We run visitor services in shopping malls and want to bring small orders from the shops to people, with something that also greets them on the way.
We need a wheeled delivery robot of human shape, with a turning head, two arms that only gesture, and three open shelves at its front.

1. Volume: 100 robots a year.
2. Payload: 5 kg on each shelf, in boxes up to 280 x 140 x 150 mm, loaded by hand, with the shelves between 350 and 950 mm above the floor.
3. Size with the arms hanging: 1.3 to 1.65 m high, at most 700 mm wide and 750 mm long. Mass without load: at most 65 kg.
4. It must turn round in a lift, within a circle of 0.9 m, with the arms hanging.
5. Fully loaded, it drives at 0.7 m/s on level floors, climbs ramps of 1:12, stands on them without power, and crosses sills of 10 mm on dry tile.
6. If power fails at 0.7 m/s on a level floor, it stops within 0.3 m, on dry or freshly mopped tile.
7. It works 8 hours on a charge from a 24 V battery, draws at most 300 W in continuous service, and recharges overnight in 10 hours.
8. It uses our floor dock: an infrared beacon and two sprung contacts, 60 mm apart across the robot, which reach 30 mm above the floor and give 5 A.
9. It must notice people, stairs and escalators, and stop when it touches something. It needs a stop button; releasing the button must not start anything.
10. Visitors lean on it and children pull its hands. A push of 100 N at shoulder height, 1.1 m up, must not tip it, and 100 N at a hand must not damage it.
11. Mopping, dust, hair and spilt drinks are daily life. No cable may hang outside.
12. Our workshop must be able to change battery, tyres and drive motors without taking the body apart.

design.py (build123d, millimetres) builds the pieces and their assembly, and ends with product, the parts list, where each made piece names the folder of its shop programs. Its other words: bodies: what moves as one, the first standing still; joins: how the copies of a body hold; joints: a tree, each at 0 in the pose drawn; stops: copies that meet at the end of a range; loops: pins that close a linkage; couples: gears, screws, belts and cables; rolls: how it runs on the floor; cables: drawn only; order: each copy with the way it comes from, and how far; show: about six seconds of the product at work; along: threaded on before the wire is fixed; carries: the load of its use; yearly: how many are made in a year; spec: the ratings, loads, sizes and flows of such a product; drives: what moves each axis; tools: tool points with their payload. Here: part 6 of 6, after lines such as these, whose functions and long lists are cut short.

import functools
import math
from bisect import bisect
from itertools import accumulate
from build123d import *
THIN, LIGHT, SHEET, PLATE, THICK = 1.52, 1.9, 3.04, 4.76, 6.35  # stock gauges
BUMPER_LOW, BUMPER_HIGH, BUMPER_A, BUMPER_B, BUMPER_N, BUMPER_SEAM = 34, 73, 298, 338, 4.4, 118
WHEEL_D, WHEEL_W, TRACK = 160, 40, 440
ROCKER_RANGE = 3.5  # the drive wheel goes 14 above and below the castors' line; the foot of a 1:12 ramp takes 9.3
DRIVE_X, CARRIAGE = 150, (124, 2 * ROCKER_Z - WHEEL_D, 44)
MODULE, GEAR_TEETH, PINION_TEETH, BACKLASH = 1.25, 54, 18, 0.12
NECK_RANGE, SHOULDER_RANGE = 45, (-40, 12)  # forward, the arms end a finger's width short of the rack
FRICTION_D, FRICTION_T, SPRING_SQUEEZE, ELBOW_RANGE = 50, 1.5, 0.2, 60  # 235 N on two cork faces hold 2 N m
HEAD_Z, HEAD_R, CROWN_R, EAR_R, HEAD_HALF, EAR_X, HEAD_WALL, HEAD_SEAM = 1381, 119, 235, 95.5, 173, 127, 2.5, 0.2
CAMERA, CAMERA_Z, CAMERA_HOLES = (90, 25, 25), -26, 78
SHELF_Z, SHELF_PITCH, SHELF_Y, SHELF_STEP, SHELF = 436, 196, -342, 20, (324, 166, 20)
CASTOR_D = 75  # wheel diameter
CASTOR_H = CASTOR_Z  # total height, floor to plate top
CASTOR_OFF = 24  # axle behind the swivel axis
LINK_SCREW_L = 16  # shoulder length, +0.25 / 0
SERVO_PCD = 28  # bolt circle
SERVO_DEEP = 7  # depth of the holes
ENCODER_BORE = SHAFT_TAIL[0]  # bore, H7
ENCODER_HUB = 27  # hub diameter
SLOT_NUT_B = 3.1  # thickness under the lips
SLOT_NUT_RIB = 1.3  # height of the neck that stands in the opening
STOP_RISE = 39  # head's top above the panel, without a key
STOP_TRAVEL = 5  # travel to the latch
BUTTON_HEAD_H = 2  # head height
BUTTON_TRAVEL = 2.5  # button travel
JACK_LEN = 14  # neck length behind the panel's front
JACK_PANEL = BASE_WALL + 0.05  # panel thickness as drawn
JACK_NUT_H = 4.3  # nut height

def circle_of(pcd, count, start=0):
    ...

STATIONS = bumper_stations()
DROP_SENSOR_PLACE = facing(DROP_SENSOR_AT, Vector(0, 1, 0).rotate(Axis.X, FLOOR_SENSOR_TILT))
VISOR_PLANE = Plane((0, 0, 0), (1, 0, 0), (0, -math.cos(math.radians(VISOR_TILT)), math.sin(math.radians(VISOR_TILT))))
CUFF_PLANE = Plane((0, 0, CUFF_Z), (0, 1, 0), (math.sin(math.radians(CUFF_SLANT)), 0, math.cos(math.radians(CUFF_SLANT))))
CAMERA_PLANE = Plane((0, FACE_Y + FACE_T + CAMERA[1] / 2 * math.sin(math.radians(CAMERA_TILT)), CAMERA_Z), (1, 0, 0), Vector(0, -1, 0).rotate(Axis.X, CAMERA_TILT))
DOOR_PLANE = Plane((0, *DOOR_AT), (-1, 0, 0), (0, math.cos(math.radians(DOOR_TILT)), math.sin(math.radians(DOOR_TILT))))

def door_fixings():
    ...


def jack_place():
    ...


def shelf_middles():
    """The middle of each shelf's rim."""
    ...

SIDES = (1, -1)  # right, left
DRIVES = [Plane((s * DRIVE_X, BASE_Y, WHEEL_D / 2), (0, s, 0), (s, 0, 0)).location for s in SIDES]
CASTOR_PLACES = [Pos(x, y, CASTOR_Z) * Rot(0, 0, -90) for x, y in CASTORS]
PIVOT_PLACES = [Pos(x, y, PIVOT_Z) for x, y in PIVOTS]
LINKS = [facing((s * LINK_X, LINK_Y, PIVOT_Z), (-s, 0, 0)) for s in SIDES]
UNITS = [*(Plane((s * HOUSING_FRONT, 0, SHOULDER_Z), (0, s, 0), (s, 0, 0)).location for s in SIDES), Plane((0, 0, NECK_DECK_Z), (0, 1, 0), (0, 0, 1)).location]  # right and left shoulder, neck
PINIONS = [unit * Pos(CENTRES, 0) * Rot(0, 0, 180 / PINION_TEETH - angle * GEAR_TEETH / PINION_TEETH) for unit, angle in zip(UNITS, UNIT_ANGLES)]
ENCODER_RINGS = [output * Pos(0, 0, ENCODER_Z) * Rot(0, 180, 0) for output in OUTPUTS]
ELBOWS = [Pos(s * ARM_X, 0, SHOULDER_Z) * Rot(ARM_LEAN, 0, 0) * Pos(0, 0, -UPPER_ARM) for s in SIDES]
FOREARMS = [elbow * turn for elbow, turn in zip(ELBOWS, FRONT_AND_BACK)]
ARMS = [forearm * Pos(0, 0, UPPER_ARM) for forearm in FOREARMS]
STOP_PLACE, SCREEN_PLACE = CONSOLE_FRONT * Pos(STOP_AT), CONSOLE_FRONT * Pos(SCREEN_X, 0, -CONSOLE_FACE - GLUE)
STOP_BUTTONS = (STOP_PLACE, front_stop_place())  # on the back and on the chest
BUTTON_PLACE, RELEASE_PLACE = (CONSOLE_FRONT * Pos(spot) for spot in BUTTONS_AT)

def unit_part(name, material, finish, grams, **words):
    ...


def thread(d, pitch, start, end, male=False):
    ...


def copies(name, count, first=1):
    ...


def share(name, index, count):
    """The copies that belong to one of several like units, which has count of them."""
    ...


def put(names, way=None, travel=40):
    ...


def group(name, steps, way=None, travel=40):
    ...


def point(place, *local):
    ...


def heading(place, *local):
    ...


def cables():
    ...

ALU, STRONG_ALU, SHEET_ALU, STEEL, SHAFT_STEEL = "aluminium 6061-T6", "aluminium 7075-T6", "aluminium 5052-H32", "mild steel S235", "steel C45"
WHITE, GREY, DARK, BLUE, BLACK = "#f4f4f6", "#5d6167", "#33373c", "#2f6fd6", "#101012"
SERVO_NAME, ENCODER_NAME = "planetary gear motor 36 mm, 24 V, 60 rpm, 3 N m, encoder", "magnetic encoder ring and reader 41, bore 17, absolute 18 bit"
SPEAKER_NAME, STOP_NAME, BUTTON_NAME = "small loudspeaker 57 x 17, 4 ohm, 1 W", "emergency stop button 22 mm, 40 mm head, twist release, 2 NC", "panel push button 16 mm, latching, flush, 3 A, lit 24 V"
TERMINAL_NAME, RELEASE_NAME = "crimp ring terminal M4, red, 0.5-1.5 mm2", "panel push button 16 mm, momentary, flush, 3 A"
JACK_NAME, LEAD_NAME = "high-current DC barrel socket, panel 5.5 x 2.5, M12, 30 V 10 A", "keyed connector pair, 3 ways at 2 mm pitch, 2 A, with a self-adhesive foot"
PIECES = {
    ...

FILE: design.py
    "Lead socket": unit_part(LEAD_NAME, "pa66", "white plastic", 0.5), "Lead plug": unit_part(LEAD_NAME, "pa66", "white plastic", 0.3),
    "Charging socket": unit_part(JACK_NAME, "pa66", "black plastic", 2.01, threads=[thread(12, 1, (0, 0, 0), (0, 0, -JACK_LEN), True)]), "Charging socket contacts": unit_part(JACK_NAME, "nickel brass", "nickel", 0.55),
    "Charging socket nut": unit_part(JACK_NAME, "nickel brass", "nickel", 2.07, threads=[thread(12, 1, (0, 0, -JACK_PANEL), (0, 0, -JACK_PANEL - JACK_NUT_H))]),
    "Sonar": unit_part("ultrasonic sensor 5 V, 20 mm", "ABS", f"{DARK} plastic", 12), "Ribbon switch": unit_part("ribbon contact switch 9 x 5, 24 V, with 8k2 end resistor", "PVC", "black plastic", 55),
    "Depth camera": unit_part("depth camera with microphones 5 V 2 W, USB", "aluminium", f"{BLACK} paint", 75, threads=[thread(3, 0.5, (s * CAMERA_HOLES / 2, 0, 0), (s * CAMERA_HOLES / 2, 0, -7)) for s in SIDES]),
    "Touch screen": unit_part("touch screen 5 inch 5 V 3 W, USB-C", "glass and ABS", "black plastic", 130),
    "Speaker basket": unit_part(SPEAKER_NAME, "zinc steel", "zinc steel", 48.9), "Speaker cone": unit_part(SPEAKER_NAME, "paper or polyester film", "black", 0.65, flexible=True),
    "Speaker gasket": unit_part(SPEAKER_NAME, "grey board", "grey", 0.5), "Speaker terminals": unit_part(SPEAKER_NAME, "epoxy board with solder pads", "green", 0.13),
    "Hammer nut": unit_part("hammer nut for profile 20, slot 6, M5, steel", "mild steel", "zinc steel", 1, threads=[thread(5, 0.8, (0, 0, SLOT_NUT_RIB), (0, 0, -SLOT_NUT_B))]),
    "Servo gearbox": unit_part(SERVO_NAME, "steel and zinc", "steel", 181.7, threads=[thread(3, 0.5, (x, y, 0), (x, y, -SERVO_DEEP)) for x, y in circle_of(SERVO_PCD, 4, 45)]),
    "Servo motor": unit_part(SERVO_NAME, "zinc steel", "grey zinc steel", 227), "Servo shaft": unit_part(SERVO_NAME, SHAFT_STEEL, "steel", 11),
    "Encoder reader": unit_part(ENCODER_NAME, "zinc die casting", "zinc", 32),
    "Encoder ring": unit_part(ENCODER_NAME, STEEL, "black magnetic rim on steel", 105, threads=[thread(4, 0.7, (ENCODER_HUB / 2 * x, ENCODER_HUB / 2 * y, 14), (ENCODER_BORE / 2 * x, ENCODER_BORE / 2 * y, 14)) for x, y in ((1, 0), (0, 1))]),
    "Disc spring": unit_part("disc spring DIN 2093 B, 12.5 x 6.2 x 0.5, 293 N", "spring steel 51CrV4", "phosphated, dark grey", 0.36, flexible=True),
    "Stop button body": unit_part(STOP_NAME, "pa6", "black plastic", 14, threads=[thread(22, 1.5, (0, 0, -13), (0, 0, -0.5), True)]), "Stop button head": unit_part(STOP_NAME, "pa6", "red plastic", 14),
    "Stop button nut": unit_part(STOP_NAME, "pa6", "grey plastic", 4, threads=[thread(22, 1.5, (0, 0, -8), (0, 0, -2))]), "Stop button contacts": unit_part(STOP_NAME, "pa6", "grey plastic", 28),
    **{piece: words for button, name in (("Power button", BUTTON_NAME), ("Release button", RELEASE_NAME)) for piece, words in (
        (f"{button} body", unit_part(name, "stainless steel 304", "stainless steel", 13.7, threads=[thread(16, 1, (0, 0, 0), (0, 0, -15), True)])), (button, unit_part(name, "stainless steel 304", "stainless steel", 2.3)),
        (f"{button} nut", unit_part(name, "nickel brass", "nickel", 2.4, threads=[thread(16, 1, (0, 0, -2), (0, 0, -5))])))}}
X, Y, Z = (1, 0, 0), (0, 1, 0), (0, 0, 1)
FRONT, BELOW = (0, -1, 0), (0, 0, -1)
SIDE_NAMES, UNIT_NAMES = ("right", "left"), ("right shoulder", "left shoulder", "neck")
STOP_PLATE_NAMES = ("Shoulder stop plate-1", "Shoulder stop plate-2", "Neck stop plate-1")
ROCKER_NAMES = ("Front rocker-1", "Rear rocker-1", "Front rocker-2", "Rear rocker-2")


def members(index, **counts):
    """One unit's copies of these pieces."""
    return [copy for name, count in counts.items() for copy in share(name.replace("_", " "), index, count)]


def buffer(k):
    return members(k, Buffer_stud_plate=1, Buffer_rubber=1, Buffer_face_plate=1)


def joint_output(k):
    return members(k, Joint_shaft=1, Joint_bearing_inner_ring=2, Joint_inner_spacer=1, Joint_circlip=1, Joint_gear=1, Gear_screw=4, Gear_dowel=2, Nose_dowel=2, Encoder_ring=1, Encoder_set_screw=2) + [STOP_PLATE_NAMES[k]]


def bodies():
    found = {"frame": ["Bottom plate-1"], "stop button": ["Stop button head-1"], "front stop button": ["Stop button head-2"], "power button": ["Power button-1"], "release button": ["Release button-1"],
             "head": joint_output(2) + members(0, Neck=1, Neck_screw=4, Head_frame=1, Head_clinch_nut=8, Face_plate=1, Head_screw=4, Eye_lens=2, Eye_board=1, Eye_board_screw=4, Depth_camera=1, Camera_screw=2,
                                               Head_front=1, Head_rear=1, Head_flange=4, Visor=1, Ear_cap=2, Ear_lens=2, Ear_lamp=2, Ear_screw=8)}
    for k, side in enumerate(SIDE_NAMES):
        bushes, pads = share("Guide bush", k, 4), [members(2 * k + end, Castor_pad=1, Castor_plate=1, Castor_screw=4) for end in range(2)]
        found[f"{side} carriage"] = bushes[:2] + pads[0] + buffer(k) + members(k, Front_rocker=1, Link_screw=1, Link_roller=1, Carriage=1, Carriage_dowel=2, Carriage_screw=2,
                                                                               Wheel_bearing_outer_ring=2, Wheel_spacer=1, Wheel_cap=1, Wheel_cap_screw=4, Drive_motor=1, Motor_screw=4)
        found[f"{side} rear rocker"] = bushes[2:] + pads[1] + members(k, Rear_rocker=1)
        found[f"{side} wheel"] = members(k, Axle=1, Wheel_bearing_inner_ring=2, Wheel_inner_spacer=1, Axle_circlip=1, Drive_shaft=1, Drive_key=1, Wheel_hub=1, Tyre=1, Wheel_screw=4)
        found[f"{side} upper arm"] = joint_output(k) + members(k, Arm_bar=1, Arm_screw=4, Shaft_grommet=1, Upper_arm=1, Knuckle=1, Upper_arm_screw=1, Shoulder_dome=1, Elbow_bush=2, Friction_washer=2, Elbow_switch=1,
                                                               Lead_socket=1, Lead_plug=1)
        found[f"{side} forearm"] = members(k, Elbow_fork=1, Elbow_magnet=1, Elbow_washer=1, Disc_spring=1, Elbow_bolt=1, Elbow_nut=1, Elbow_cap=2, Forearm=1, Cuff=1, Hand=1)
    for k, name in enumerate(UNIT_NAMES):
        found[f"{name} pinion"] = members(k, Servo_shaft=1, Pinion=1, Pinion_set_screw=1)
    for k in range(4):
        found[f"castor fork {k + 1}"], found[f"castor wheel {k + 1}"] = members(k, Castor_fork=1), members(k, Castor_wheel=1)
    return found

def joins():
    found = []

    def join(kind, many, count, host, hosts=1):
        """The copies of many, shared out among those of host."""
        found.extend([copy, f"{host}-{k * hosts // count + 1}", kind] for k, copy in enumerate(copies(many, count)))

    for words in (("Tray stud", 4, "Battery tray"), ("Tray clinch nut", 4, "Battery tray"), ("Contact stud", 2, "Charging contact", 2), ("Standoff", 8, "Middle deck"), ("Carriage dowel", 4, "Front rocker", 2),
                  ("Wheel bearing inner ring", 4, "Axle", 2), ("Joint bearing inner ring", 6, "Joint shaft", 3), ("Stop pin", 3, "Joint housing", 3), ("Pivot stud", 16, "Middle deck"),
                  ("Shaft grommet", 2, "Joint shaft", 2), ("Gear dowel", 6, "Joint shaft", 3), ("Nose dowel", 6, "Joint shaft", 3), ("Head clinch nut", 8, "Head frame"), ("Shelf stud", 12, "Shelf", 3)):
        join("press", *words)
    found += [[bush, rocker, "press"] for k, rocker in enumerate(ROCKER_NAMES) for bush in share("Guide bush", k, 2)]
    join("press", "Elbow bush", 4, "Knuckle", 2)  # only snug in the printed hole: its flange is shut in by the fork
    join("press", "Door insert", 4, "Base shell")  # knurled, and melted in with a hot tip
    for words in (("Battery pad", 1, "Battery lid"), ("Battery mat", 1, "Battery tray"), ("Hatch frame", 1, "Base shell"), ("Frame magnet", 4, "Hatch frame"), ("Hatch magnet", 4, "Hatch"), ("Lidar window", 1, "Hatch frame"), ("Sonar", 3, "Base shell"),
                  ("Right speaker ring", 1, "Base shell"), ("Left speaker ring", 1, "Base shell"), ("Ribbon switch", 2, "Base shell"), ("Column trim", 1, "Base shell"), ("Column", 2, "Column trim"),
                  ("Belly panel", 2, "Belly", 2), ("Upper panel mount", 2, "Belly panel", 2), ("Lower panel mount", 2, "Belly panel", 2), ("Console", 1, "Back"), ("Touch screen", 1, "Console"),
                  ("Collar post", 2, "Collar"), ("Shoulder ring", 2, "Shoulder cover", 2), ("Knuckle", 2, "Upper arm", 2), ("Forearm", 2, "Elbow fork", 2), ("Cuff", 2, "Forearm", 2), ("Hand", 2, "Cuff", 2),
                  ("Eye lens", 2, "Face plate"), ("Visor", 1, "Head front"), ("Ear lens", 2, "Ear cap", 2), ("Lamp lens", 1, "Lamp cover"), ("Ear lamp", 2, "Head frame"), ("Friction washer", 4, "Knuckle", 2),
                  ("Elbow switch", 2, "Knuckle", 2), ("Elbow magnet", 2, "Elbow fork", 2), ("Dock receiver", 1, "Base shell"), ("Seal ring", 7, "Base shell"), ("Drop sensor", 1, "Hatch frame")):
        join("glue", *words)
    found += [[copy, host, "glue"] for copy, host in zip(copies("Lead socket", 3), (*copies("Arm bar", 2), "Middle deck-1"))]
    join("magnet", "Hatch magnet", 4, "Frame magnet", 4)
    found += [[copy, host, "snap"] for copy, host in zip(copies("Cable grommet", 2), ("Top deck-1", "Rack foot-1"))]
    join("snap", "Deck grommet", 4, "Middle deck")
    join("snap", "Axle circlip", 2, "Axle", 2)
    join("snap", "Joint circlip", 3, "Joint shaft", 3)
    join("snap", "Shoulder dome", 2, "Arm bar", 2)
    join("snap", "Elbow cap", 4, "Elbow fork", 2)
    join("weld", "Rack side", 2, "Rack foot")
    join("weld", "Rack gusset", 2, "Rack foot")
    shell_hosts = ["Shoulder deck-1"] * 2 + copies("Shell bracket", 4) + ["Shoulder deck-1"] * 2 + [f"Shell bracket-{k}" for k in (2, 1, 4, 3)]
    found += [[copy, host, "press"] for copy, host in zip(copies("Shell clinch nut", 12), shell_hosts)]
    found += [[copy, host, "glue"] for copy, host in zip(copies("Speaker gasket", 2) + copies("Chest mount", 2) + copies("Cover block", 4) + copies("Head flange", 4),
                                                         ["Right speaker ring-1", "Left speaker ring-1", "Chest-1", "Back-1", *["Lamp cover-1"] * 2, *["Plain cover-1"] * 2, *["Head front-1"] * 2, *["Head rear-1"] * 2])]
    return found


def hinge(name, on, moves, where, axis, **words):
    return {"name": name, "type": "hinge", "on": on, "moves": moves, "at": where, "axis": list(axis), **words}


def joints():
    # the buttons latch and spring back inside their bought units
    found = [hinge("neck", "frame", "head", point(UNITS[2]), Z, range=[-NECK_RANGE, NECK_RANGE]), hinge("neck pinion", "frame", "neck pinion", point(PINIONS[2]), Z),
             {"name": "stop button", "type": "slide", "on": "frame", "moves": "stop button", "at": point(STOP_PLACE, 0, 0, STOP_RISE), "axis": FRONT, "range": [0, STOP_TRAVEL]},
             {"name": "front stop button", "type": "slide", "on": "frame", "moves": "front stop button", "at": point(STOP_BUTTONS[1], 0, 0, STOP_RISE), "axis": heading(STOP_BUTTONS[1], 0, 0, -1), "range": [0, STOP_TRAVEL]},
             *({"name": name, "type": "slide", "on": "frame", "moves": name, "at": point(place, 0, 0, BUTTON_HEAD_H), "axis": FRONT, "range": [0, BUTTON_TRAVEL]}
               for name, place in (("power button", BUTTON_PLACE), ("release button", RELEASE_PLACE)))]
    for k, side in enumerate(SIDE_NAMES):
        found += [hinge(f"{side} suspension", "frame", f"{side} carriage", point(PIVOT_PLACES[2 * k]), X, range=[-ROCKER_RANGE, ROCKER_RANGE], holds_by="load"),  # the floor sets it, through the three wheels
                  hinge(f"{side} rear rocker", "frame", f"{side} rear rocker", point(PIVOT_PLACES[2 * k + 1]), X),
                  hinge(f"{side} wheel", f"{side} carriage", f"{side} wheel", point(DRIVES[k], 0, 0, TRACK / 2 - DRIVE_X), X),
                  hinge(f"{side} shoulder", "frame", f"{side} upper arm", point(ARMS[k]), (-1, 0, 0), range=list(SHOULDER_RANGE)),
                  hinge(f"{side} shoulder pinion", "frame", f"{side} shoulder pinion", point(PINIONS[k]), (-1, 0, 0)),
                  # A bent forearm clears the rack only with the arm swung back, so the controller swings an arm forward only while its elbow switch reads straight.
                  hinge(f"{side} elbow", f"{side} upper arm", f"{side} forearm", point(ELBOWS[k]), (-1, 0, 0), range=[0, ELBOW_RANGE], after={f"{side} shoulder": SHOULDER_RANGE[0]},
                        holds_by=[f"Friction washer-{2 * k + 1}", f"Elbow fork-{k + 1}"])]
    for k, (place, rocker) in enumerate(zip(CASTOR_PLACES, (f"{side} {name}" for side in SIDE_NAMES for name in ("carriage", "rear rocker"))), 1):
        found += [hinge(f"castor swivel {k}", rocker, f"castor fork {k}", point(place), Z),
                  hinge(f"castor wheel {k}", f"castor fork {k}", f"castor wheel {k}", point(place, -CASTOR_OFF, 0, CASTOR_D / 2 - CASTOR_H), X)]
    return found


def rocker_steps(k):
    """One side's rockers go into their brackets under the middle deck; the rear one's slot slides onto the roller."""
    back, ends, steps = (-SIDES[k], 0, 0), (X, (-1, 0, 0)), []
    link = [*group(f"link {k + 1}", [put(share("Link screw", k, 1)), put(share("Link roller", k, 1), (SIDES[k], 0, 0))], back), put(buffer(k), Z)]
    for n, more, way in ((2 * k, [put(share("Carriage dowel", k, 2), BELOW), *link], BELOW), (2 * k + 1, [], Y)):
        pair = lambda name: [put(copy, end, 20) for copy, end in zip(share(name, n, 2), ends)]
        steps += [*group(f"rocker {n + 1}", [put(ROCKER_NAMES[n]), *pair("Guide bush"), *more], way, 160), put(share("Pivot pin", n, 1), (SIDES[k], 0, 0), 90), *pair("Pivot washer"), *pair("Pivot screw")]
    return steps


def drive_unit_steps(k):
    out, back, of = (SIDES[k], 0, 0), (-SIDES[k], 0, 0), lambda name, count=1: share(name, k, count)
    bearings = list(zip(of("Wheel bearing outer ring", 2), of("Wheel bearing inner ring", 2)))
    axle = [put(list(bearings[1])), put(of("Wheel cap"), out), put(of("Axle"), out, 60), put(of("Wheel inner spacer"), back), put(of("Wheel spacer"), back), put(list(bearings[0]), back),
            put(of("Axle circlip"), back)]  # each bearing is pressed on by its inner ring
    return [put(of("Carriage")), *group(f"{SIDE_NAMES[k]} axle", axle, out, 60), put(of("Wheel cap screw", 4), out),
            *group(f"{SIDE_NAMES[k]} motor", [put(of("Drive motor") + of("Drive shaft")), put(of("Drive key"), (0, SIDES[k], 0))], back), put(of("Motor screw", 4), out, 70),
            put(of("Wheel hub") + of("Tyre"), out, 60), put(of("Wheel screw", 4), out)]


def joint_unit_steps(k):
    """While the shaft is pressed in, a sleeve backs the rear inner ring, and the inner spacer the front one."""
    out, back, of = heading(UNITS[k], 0, 0, 1), heading(UNITS[k], 0, 0, -1), lambda name, count=1: share(name, k, count)
    bearings = list(zip(of("Joint bearing outer ring", 2), of("Joint bearing inner ring", 2)))
    return [put(of("Joint housing")), put(of("Stop pin"), out), put(list(bearings[0]), out), put(of("Joint spacer"), out), put(of("Joint inner spacer"), out), put(list(bearings[1]), out),
            put(of("Joint cap"), out), put(of("Joint cap screw", 4), out),
            put(of("Servo gearbox") + of("Servo motor") + of("Servo shaft"), back, 60), put(of("Servo screw", 4), out), put(of("Pinion"), out), put(of("Pinion set screw"), heading(PINIONS[k], 1, 0, 0), 12),
            *group(f"{UNIT_NAMES[k]} shaft", [put(of("Joint shaft")), put(of("Gear dowel", 2) + of("Nose dowel", 2), out, 60), put(STOP_PLATE_NAMES[k], back, 70), put(of("Joint gear"), out, 70),
                                              put(of("Gear screw", 4), out, 60)], out, 70), put(of("Joint circlip"), back),
            put(of("Encoder ring") + of("Encoder reader"), back), put(of("Reader screw", 2), back),
            *(put(screw, heading(ENCODER_RINGS[k], *way), 12) for screw, way in zip(of("Encoder set screw", 2), (X, Y)))]


def arm_steps(k):
    out, back, of = (SIDES[k], 0, 0), (-SIDES[k], 0, 0), lambda name, count=1: share(name, k, count)
    down, slant = heading(ELBOWS[k], 0, 0, -1), heading(FOREARMS[k], *-CUFF_PLANE.z_dir)
    half_bent = heading(ELBOWS[k] * Rot(ELBOW_RANGE / 2, 0, 0), 0, 0, -1)
    pair = lambda name: [put(copy, way) for copy, way in zip(of(name, 2), (X, (-1, 0, 0)))]
    knuckle = group(f"{SIDE_NAMES[k]} knuckle", [put(of("Knuckle")), put(of("Elbow switch"), heading(ELBOWS[k], *Z), 80)], down)
    return [put(of("Arm bar")), *group(f"{SIDE_NAMES[k]} upper arm", [put(of("Upper arm")), *knuckle], down, 300), put(of("Upper arm screw") + of("Lead socket"), out), *pair("Elbow bush"), *pair("Friction washer"),
            *group(f"{SIDE_NAMES[k]} forearm", [put(of("Elbow fork")), put(of("Elbow magnet"), down), put(of("Forearm"), down), *group(f"{SIDE_NAMES[k]} hand", [put(of("Cuff")), put(of("Hand"), slant)], slant)], half_bent, 100),
            put(of("Elbow washer"), out), put(of("Disc spring"), out), put(of("Elbow bolt"), out, 80), put(of("Elbow nut"), back), *pair("Elbow cap")]


def torso_half_steps(k):
    out, inward, of = (FRONT, Y)[k], (Y, FRONT)[k], lambda name: share(name, k, 1)
    white = [put(("Chest-1", "Back-1")[k]), put(of("Chest mount"), inward, 150)]
    if not k:
        outside, inside = (heading(STOP_BUTTONS[1], 0, 0, way) for way in (1, -1))
        white += [put(["Stop button body-2", "Stop button head-2"], outside), put("Stop button nut-2", inside), put("Stop button contacts-2", inside)]
    if k:
        white += group("console", [put("Console-1"), put("Touch screen-1", inward), put(["Stop button body-1", "Stop button head-1"], out), put("Stop button nut-1", inward), put("Stop button contacts-1", inward),
                                   *(step for name in ("Power button", "Release button") for step in (put([f"{name} body-1", f"{name}-1"], out, 50), put(f"{name} nut-1", inward, 50))),
                                   put(["Loom socket-1", "Loom plug-1"], inward), put(copies("Console socket screw", 2), inward)], out, 70)
    return [*group(f"belly {k + 1}", [put(of("Belly")), put(of("Belly panel"), inward, 170), put(of("Upper panel mount") + of("Lower panel mount"), inward, 150)], out, 200), put(share("Shell screw", k, 6)[2:], out, 100),
            *group(f"white shell {k + 1}", white, out, 200), put(share("Shell screw", k, 6)[:2], out, 100)]


def order():
    outward = [(1, 0, 0), (-1, 0, 0)]
    steps = [put("Bottom plate-1")]
    steps += [put(copies("Skirt bracket", 12), Z), put(copies("Skirt bracket screw", 12), BELOW, 15),
              *group("battery tray", [put("Battery tray-1"), put(copies("Tray stud", 4), Z), put(copies("Tray clinch nut", 4), BELOW, 12)], Z), put(copies("Tray nut", 4), BELOW, 15),
              put("Battery mat-1", Z, 110), put("Battery-1", Z, 110), *group("battery lid", [put("Battery lid-1"), put("Battery pad-1", BELOW)], Z), put(copies("Lid screw", 4), Z),
              put("Contact block-1", BELOW, 15), put(copies("Contact block screw", 2), BELOW, 20)]
    for k in range(2):
        steps += group(f"contact {k + 1}", [put(share("Charging contact", k, 1)), put(share("Contact stud", k, 1), BELOW)], BELOW, 22)
    steps += [put(copies("Contact nut", 2), Z), *(put(members(k, Ring_terminal=1, Terminal_sleeve=1), Z) for k in range(2)), put(copies("Contact nut", 2, 3), Z),
              put(copies("Lower pillar", 10) + copies("Post", 2), Z), put(copies("Floor sensor", 10), BELOW, 20), put(copies("Floor screw", 12) + copies("Floor sensor screw", 20), BELOW, 20), put(buffer(2), Z), put(buffer(3), Z),
              *group("middle deck", [put("Middle deck-1"), put(copies("Standoff", 8), BELOW), put(copies("Pivot stud", 16) + copies("Deck grommet", 4), Z), put(copies("Stop post", 2), BELOW), put(copies("Deck screw", 2), Z),
                                     put(copies("Upper pillar", 6), Z), put(copies("Upper pillar screw", 6) + copies("Pivot bracket", 4), BELOW), put(copies("Pivot nut", 16), BELOW, 90), *rocker_steps(0), *rocker_steps(1)], Z, 100),
              put(copies("Deck screw", 10, 3), Z), put(copies("Castor pad", 4), BELOW, 90), *(put(members(k, Castor_plate=1, Castor_fork=1, Castor_wheel=1), BELOW, 80) for k in range(4)),
              {"put": copies("Castor screw", 16), "path": [[0, 0, -40], [0, 16, 0], [0, 0, -100]]}]  # past the wheel's axle; the fork is swivelled aside for the driver
    steps += [put(["Power board-1", "Control board-1", "Computer-1", "Shell socket-1", "Lead socket-3", *copies("Motor driver", 2)], Z, 120),
              put(copies("Board screw", 8) + copies("Case screw", 8) + copies("Deck socket screw", 2), Z, 120),
              *group("top deck", [put("Top deck-1"), put("Cable grommet-1", Z), put(copies("Upright", 4) + copies("Post", 6, 3), Z), put(copies("Upright screw", 8) + copies("Post screw", 6), BELOW)], Z, 60),
              put(copies("Upper pillar screw", 6, 7), Z),
              *group("base shell", [put("Base shell-1"), *(put(copy, heading(place, *Z), 12) for copy, place in zip(copies("Door insert", 4), door_fixings())),
                                    *group("hatch frame", [put("Hatch frame-1"), put(copies("Frame magnet", 4) + ["Lidar window-1"], FRONT), {"put": ["Port board-1"], "path": [[0, 8, 0], [0, 0, 2], [0, 40, 0]]}, put(copies("Port board screw", 2), Z, 20),
                                                           put("Drop sensor-1", heading(DROP_SENSOR_PLACE, *Z)), put("Lidar-1", Y, 50), put(copies("Lidar screw", 3), BELOW, 20)], Y, 80),
                                    put([*copies("Sonar", 3), "Dock receiver-1"], Y), put(["Charging socket-1", "Charging socket contacts-1"], heading(jack_place(), *Z)), put("Charging socket nut-1", heading(jack_place(), *BELOW)),
                                    *(step for k, ring in enumerate(("Right speaker ring-1", "Left speaker ring-1"))
                                      for step in (put(ring, outward[1 - k]), put(members(k, Speaker_basket=1, Speaker_cone=1, Speaker_gasket=1, Speaker_terminals=1), outward[1 - k])))], Z, 1100),
              {"put": ["Shell plug-1"], "path": [[0, 12, 0], [-40, 0, 30], [0, 120, 0]]}, put(copies("Seal ring", 7), Z)]
    for k, way in enumerate((FRONT, Y)):
        steps += [put(share("Ribbon switch", k, 1), way), put(share("Middle bumper", k, 1), way), *(put(share(name, k, 1), (side * SIDES[k], way[1], 0)) for name, side in (("Right bumper", 1), ("Left bumper", -1)))]
    steps += [*(put(f"{name}-{k}", tuple(station.z_dir)) for k, station in enumerate(STATIONS, 1) for name in ("Bumper bush", "Bumper screw")),
              put("Service door-1", tuple(DOOR_PLANE.z_dir)), *(put(copy, heading(place, *Z), 12) for copy, place in zip(copies("Door screw", 4), door_fixings())),
              put("Column trim-1", Z, 760), put("Column-1", FRONT, 150), put("Column-2", Y, 150), put(copies("Hammer nut", 8)[4:], Z, 430), put(copies("Hammer nut", 4), Z, 170)]
    for k, (front, rear) in enumerate(((3, 10), (4, 9), (5, 12), (6, 11))):
        steps += [*group(f"shell bracket {k + 1}", [put(share("Shell bracket", k, 1)), put(f"Shell clinch nut-{front}", Y), put(f"Shell clinch nut-{rear}", FRONT)], outward[k % 2]), put(share("Shell bracket screw", k, 2), outward[k % 2])]
    steps += [{"put": copies("Cable tie", 4), "in_place": "tied"},  # each a shut ring, captive in two holes of its bracket
              put(copies("Hammer nut", 2, 9), Z, 90), *group("plug plate", [put("Plug plate-1"), put(copies("Joint socket", 3), FRONT), put(copies("Joint socket screw", 6), FRONT)], FRONT), put(copies("Plug plate screw", 2), FRONT),
              *group("shoulder deck", [put("Shoulder deck-1"), put(copies("Shell clinch nut", 2), Y), put(copies("Shell clinch nut", 2, 7), FRONT)], Z), put(copies("Shoulder deck screw", 8), Z)]
    for k in range(2):
        steps += group(f"{UNIT_NAMES[k]} unit", joint_unit_steps(k), Z, 80)
    steps += [put(copies("Lower housing screw", 4), BELOW),
              *group("neck deck", [*group("neck unit", joint_unit_steps(2)), put("Neck deck-1", Z, 70), put(copies("Upper housing screw", 4, 5), Z), *group("collar", [put("Collar-1"), put(copies("Collar post", 2), BELOW, 100)], Z, 100), put(copies("Collar screw", 2), BELOW)], Z, 150),
              put(copies("Upper housing screw", 4), Z, 20), put(copies("Joint plug", 3), Z, 20), *torso_half_steps(0), *torso_half_steps(1)]
    for k, side in enumerate(SIDE_NAMES):
        steps += [*group(f"{side} shoulder cover", [put(share("Shoulder cover", k, 1)), put(share("Shoulder ring", k, 1), outward[k])], outward[k], 70), put(share("Shoulder cover screw", k, 4), outward[k], 60),
                  *group(f"{side} arm", arm_steps(k), outward[k]), put(share("Arm screw", k, 4) + share("Shaft grommet", k, 1) + share("Lead plug", k, 1), outward[k]), put(share("Shoulder dome", k, 1), outward[k], 70)]
    steps += [put("Neck-1", Z, 60), put(copies("Neck screw", 4), Z, 140),
              *group("head frame", [put("Head frame-1"), put(copies("Head clinch nut", 4), outward[1]), put(copies("Head clinch nut", 4, 5), outward[0]),
                                    put("Ear lamp-1", outward[1]), put("Ear lamp-2", outward[0])], Z),
              *group("face", [put("Face plate-1"), put(copies("Eye lens", 2), FRONT), put(["Eye board-1", "Depth camera-1"], Y), put(copies("Eye board screw", 4), Y), put(copies("Camera screw", 2), tuple(CAMERA_PLANE.z_dir))], Z, 160),
              put(copies("Head screw", 4), Z, 160), *group("head rear", [put("Head rear-1"), put(copies("Head flange", 2, 3), FRONT, 100)], Y, 200),
              *group("head front", [put("Head front-1"), put(copies("Head flange", 2), Y, 100), put("Visor-1", tuple(VISOR_PLANE.z_dir), 80)], FRONT, 200)]
    for k in range(2):
        steps += [*group(f"ear {k + 1}", [put(share("Ear cap", k, 1)), put(share("Ear lens", k, 1), outward[1 - k])], outward[k]), put(share("Ear screw", k, 4), outward[k], 60)]
    steps += [{"group": "rack frame", "steps": [put("Rack foot-1"), put(copies("Rack side", 2), Z), put(copies("Rack gusset", 2), Y)]}, {"put": ["@rack frame"], "path": [[0, 0, 8], [0, -250, 0]]},
              put(copies("Rack washer", 4) + copies("Rack nut", 2), Z, 520), put(copies("Rack screw", 4) + copies("Rack bolt", 2), Z, 520), put("Cable grommet-2", Z, 520),
              put(copies("Shelf rail", 6), FRONT, 220), *(put(share("Rail screw", k, 6), outward[k]) for k in range(2))]
    for k in range(3):
        steps += [{"group": f"shelf {k + 1}", "steps": [put(share("Shelf", k, 1)), put(share("Shelf stud", k, 4), Z)]}, {"put": [f"@shelf {k + 1}"], "path": [[0, 0, 12], [0, -250, 0]]},
                  {"put": share("Shelf nut", k, 4), "path": [[0, 0, -10], [0, -250, 0]]}]
    lamp = [put("Lamp lens-1", outward[1]), put("Lamp board-1", outward[1]), put(copies("Lamp board screw", 2), outward[1])]
    for k, cover in enumerate(("Lamp cover-1", "Plain cover-1")):
        steps += [*group(f"{SIDE_NAMES[k]} cover", [put(cover), put(share("Cover block", k, 2), outward[1 - k]), *(() if k else lamp)], outward[k]), put(share("Cover screw", k, 2), outward[1 - k])]
    steps += [{"put": ["Lamp duct-1"], "path": [[-128, 0, 0], [0, -250, 0]]}, {"put": ["Duct screw-1"], "path": [[0, 0, 12], [0, -250, 0]]},  # over the lead, once that is threaded
              {"put": ["Lead plug-3"], "path": [[0, 0, 14], [-90, -40, 0], [0, -200, 0]]}, *group("hatch", [put("Hatch-1"), put(copies("Hatch magnet", 4), Y)], FRONT)]
    for k, side in enumerate(SIDE_NAMES):  # on a stand, the drive units go in from below, as they do when a tyre, brake or motor is changed
        steps += [*group(f"{side} drive", drive_unit_steps(k), BELOW, 170), put(share("Carriage screw", k, 2), BELOW, 90)]
    return steps + [put("Motor cover-1", BELOW, 20), put(copies("Motor cover screw", 6), BELOW, 20)]


product = {
    "name": "Mall delivery service robot",
    "yearly": 100,
    "pieces": PIECES,
    "bodies": bodies(),
    "joins": joins(),  # screws in metal threads also get medium thread locker
    "joints": joints(),
    "stops": [stop for k, side in enumerate(SIDE_NAMES) for stop in (
        {"joint": f"{side} suspension", "at": -ROCKER_RANGE, "between": [f"Rear rocker-{k + 1}", f"Buffer face plate-{k + 3}"]},
        {"joint": f"{side} suspension", "at": ROCKER_RANGE, "between": [f"Buffer face plate-{k + 1}", f"Stop post-{k + 1}"]},
        *({"joint": f"{side} elbow", "at": end, "between": [f"Elbow fork-{k + 1}", f"Knuckle-{k + 1}"]} for end in (0, ELBOW_RANGE)))],
    "couples": [{"follows": f"{name} pinion", "drive": name, "ratio": -GEAR_TEETH / PINION_TEETH, "between": [f"Pinion-{k}", f"Joint gear-{k}"]} for k, name in enumerate(UNIT_NAMES, 1)],
    "loops": [{"between": [f"{side} rear rocker", f"{side} carriage"], "type": "slot", "at": point(link, 0, 0, LINK_SCREW_L / 2), "axis": X, "along": Y} for side, link in zip(SIDE_NAMES, LINKS)],
    "rolls": {"along": FRONT, "wheels": [*([f"{side} wheel", f"Tyre-{k}"] for k, side in enumerate(SIDE_NAMES, 1)), *([f"castor wheel {k}", f"Castor wheel-{k}"] for k in range(1, 5))]},
    # The wheels' brakes hold 125 N without current, twice the loaded robot's pull on a 1:12 ramp, where the tyres need a friction of 0.21. From 0.7 m/s they stop it in 0.16 m, or 0.24 m on mopped tile.
    # The controller keeps its acceleration under 1 m/s2, and its speed under 0.3 m/s on ramps and 0.2 m/s backward.
    # The servos have none; a hand turns them back against their current limit, so they need no slip clutch.
    "drives": [*({"joint": f"{side} wheel", "by": [f"Drive motor-{k}", f"Drive shaft-{k}"], "rated": 5.7, "peak": 10, "speed": 900, "brake": True} for k, side in enumerate(SIDE_NAMES, 1)),
               *({"joint": name, "by": [f"Servo gearbox-{k}", f"Servo shaft-{k}"], "rated": rated, "peak": 2 * rated, "speed": 90, "brake": False} for k, (name, rated) in enumerate(zip(UNIT_NAMES, (5, 5, 2)), 1))],
    "tools": [{"on": f"Shelf-{k}", "at": [0, y, z - SHELF[2] + LIGHT], "payload_kg": 5} for k, (y, z) in enumerate(shelf_middles(), 1)],
    "carries": [{"on": [shelf], "newtons": 50} for shelf in copies("Shelf", 3)],
    # Rails. 24 V, 26 A at peak, from the battery by two 4 mm2 leads, through the power board's 30 A fuse and 40 A main relay, which the power button holds in.
    #   The dock's contacts or the charging socket charge at 5 A, through two ideal diodes in series and a 7 A fuse; each pole of the socket takes two ways of the shell's plug.
    #   Of the pack's 840 Wh, 8 hours take 650: computer 25 W, sensors 9, screen and lamps 5.5, brakes 5, relays 2.5, converters and idle drivers 9, and driving 25.
    # 24 V drives, 23 A at peak, behind a 40 A relay that holds itself in through the first contacts of both stop buttons, in series. Once it has dropped, only the controller restarts it, on a command at the screen,
    #   by charging the rail through 10 ohm. On it are the right and left motor driver (15 A fuse, 9 A at peak torque and top speed; each feeds its wheel motor, Hall sensors and encoder by one cable).
    #   A pressed ribbon switch takes down the drivers' limit input for its own direction, by their CAN leads; the robot stops, and can back away.
    # 24 V servos, 4.8 A, from the drives' rail through a 16 A relay on the stop buttons' second contacts, also in series, and a 7.5 A fuse: the control board's three H-bridges, limited to 1.6 A each, for the neck and shoulder servos,
    #   and the switch of the drivers' enable inputs. By the status lead the controller reads the battery, the drives' rail, the charger and both stop channels, and it won't restart past a welded relay.
    # 24 V brakes, 0.8 A, through a 2 A fuse and the stop buttons' second contacts, by leads of their own. The controller lifts them once the drivers give torque, holds them off at half voltage,
    #   and sets them whenever the robot stands; either stop channel sets them too. The release button lifts them straight from the battery while it is held.
    # 12 V, 3.2 A from the power board's 5 A converter (3 A fuse on its 24 V side): the computer, whose USB feeds lidar, depth camera, touch screen and port board.
    # 5 V, 2 A from the control board's converter (2 A fuse): its controller, with inputs for three joint encoders, two elbow switches and two chains of five floor sensors, the right one ending in the drop sensor;
    #   outputs for the lamp board and the eye board, which feeds the ear lamps; and, through the shell's plug, three sonars, the dock receiver, two ribbon switches and two speakers.
    # The spine's loom is plugged to the boards before the base shell is lowered. It ends in sockets for the three joint units, the console and the rack's lamp, and each arm has one under its dome.
    "cables": cables(),
    "order": order(),
    "show": [{"light": True, "move": {"roll": 400}, "seconds": 1.5}, {"move": {"neck": 40}, "seconds": 0.8}, {"move": {"neck": -40, "right shoulder": -35, "left shoulder": 10}, "seconds": 1.2},
             {"move": {"neck": 20, "right shoulder": 10, "left shoulder": -35}, "seconds": 1.2}, {"move": {"neck": 0, "right shoulder": 0, "left shoulder": 0, "roll": 700}, "seconds": 1.3}],
    "spec": {"grams": 50000, "size": [2 * BUMPER_A, None, HEAD_Z + HEAD_R], "volts": 24, "watts": 300, "run_hours": 8},
}
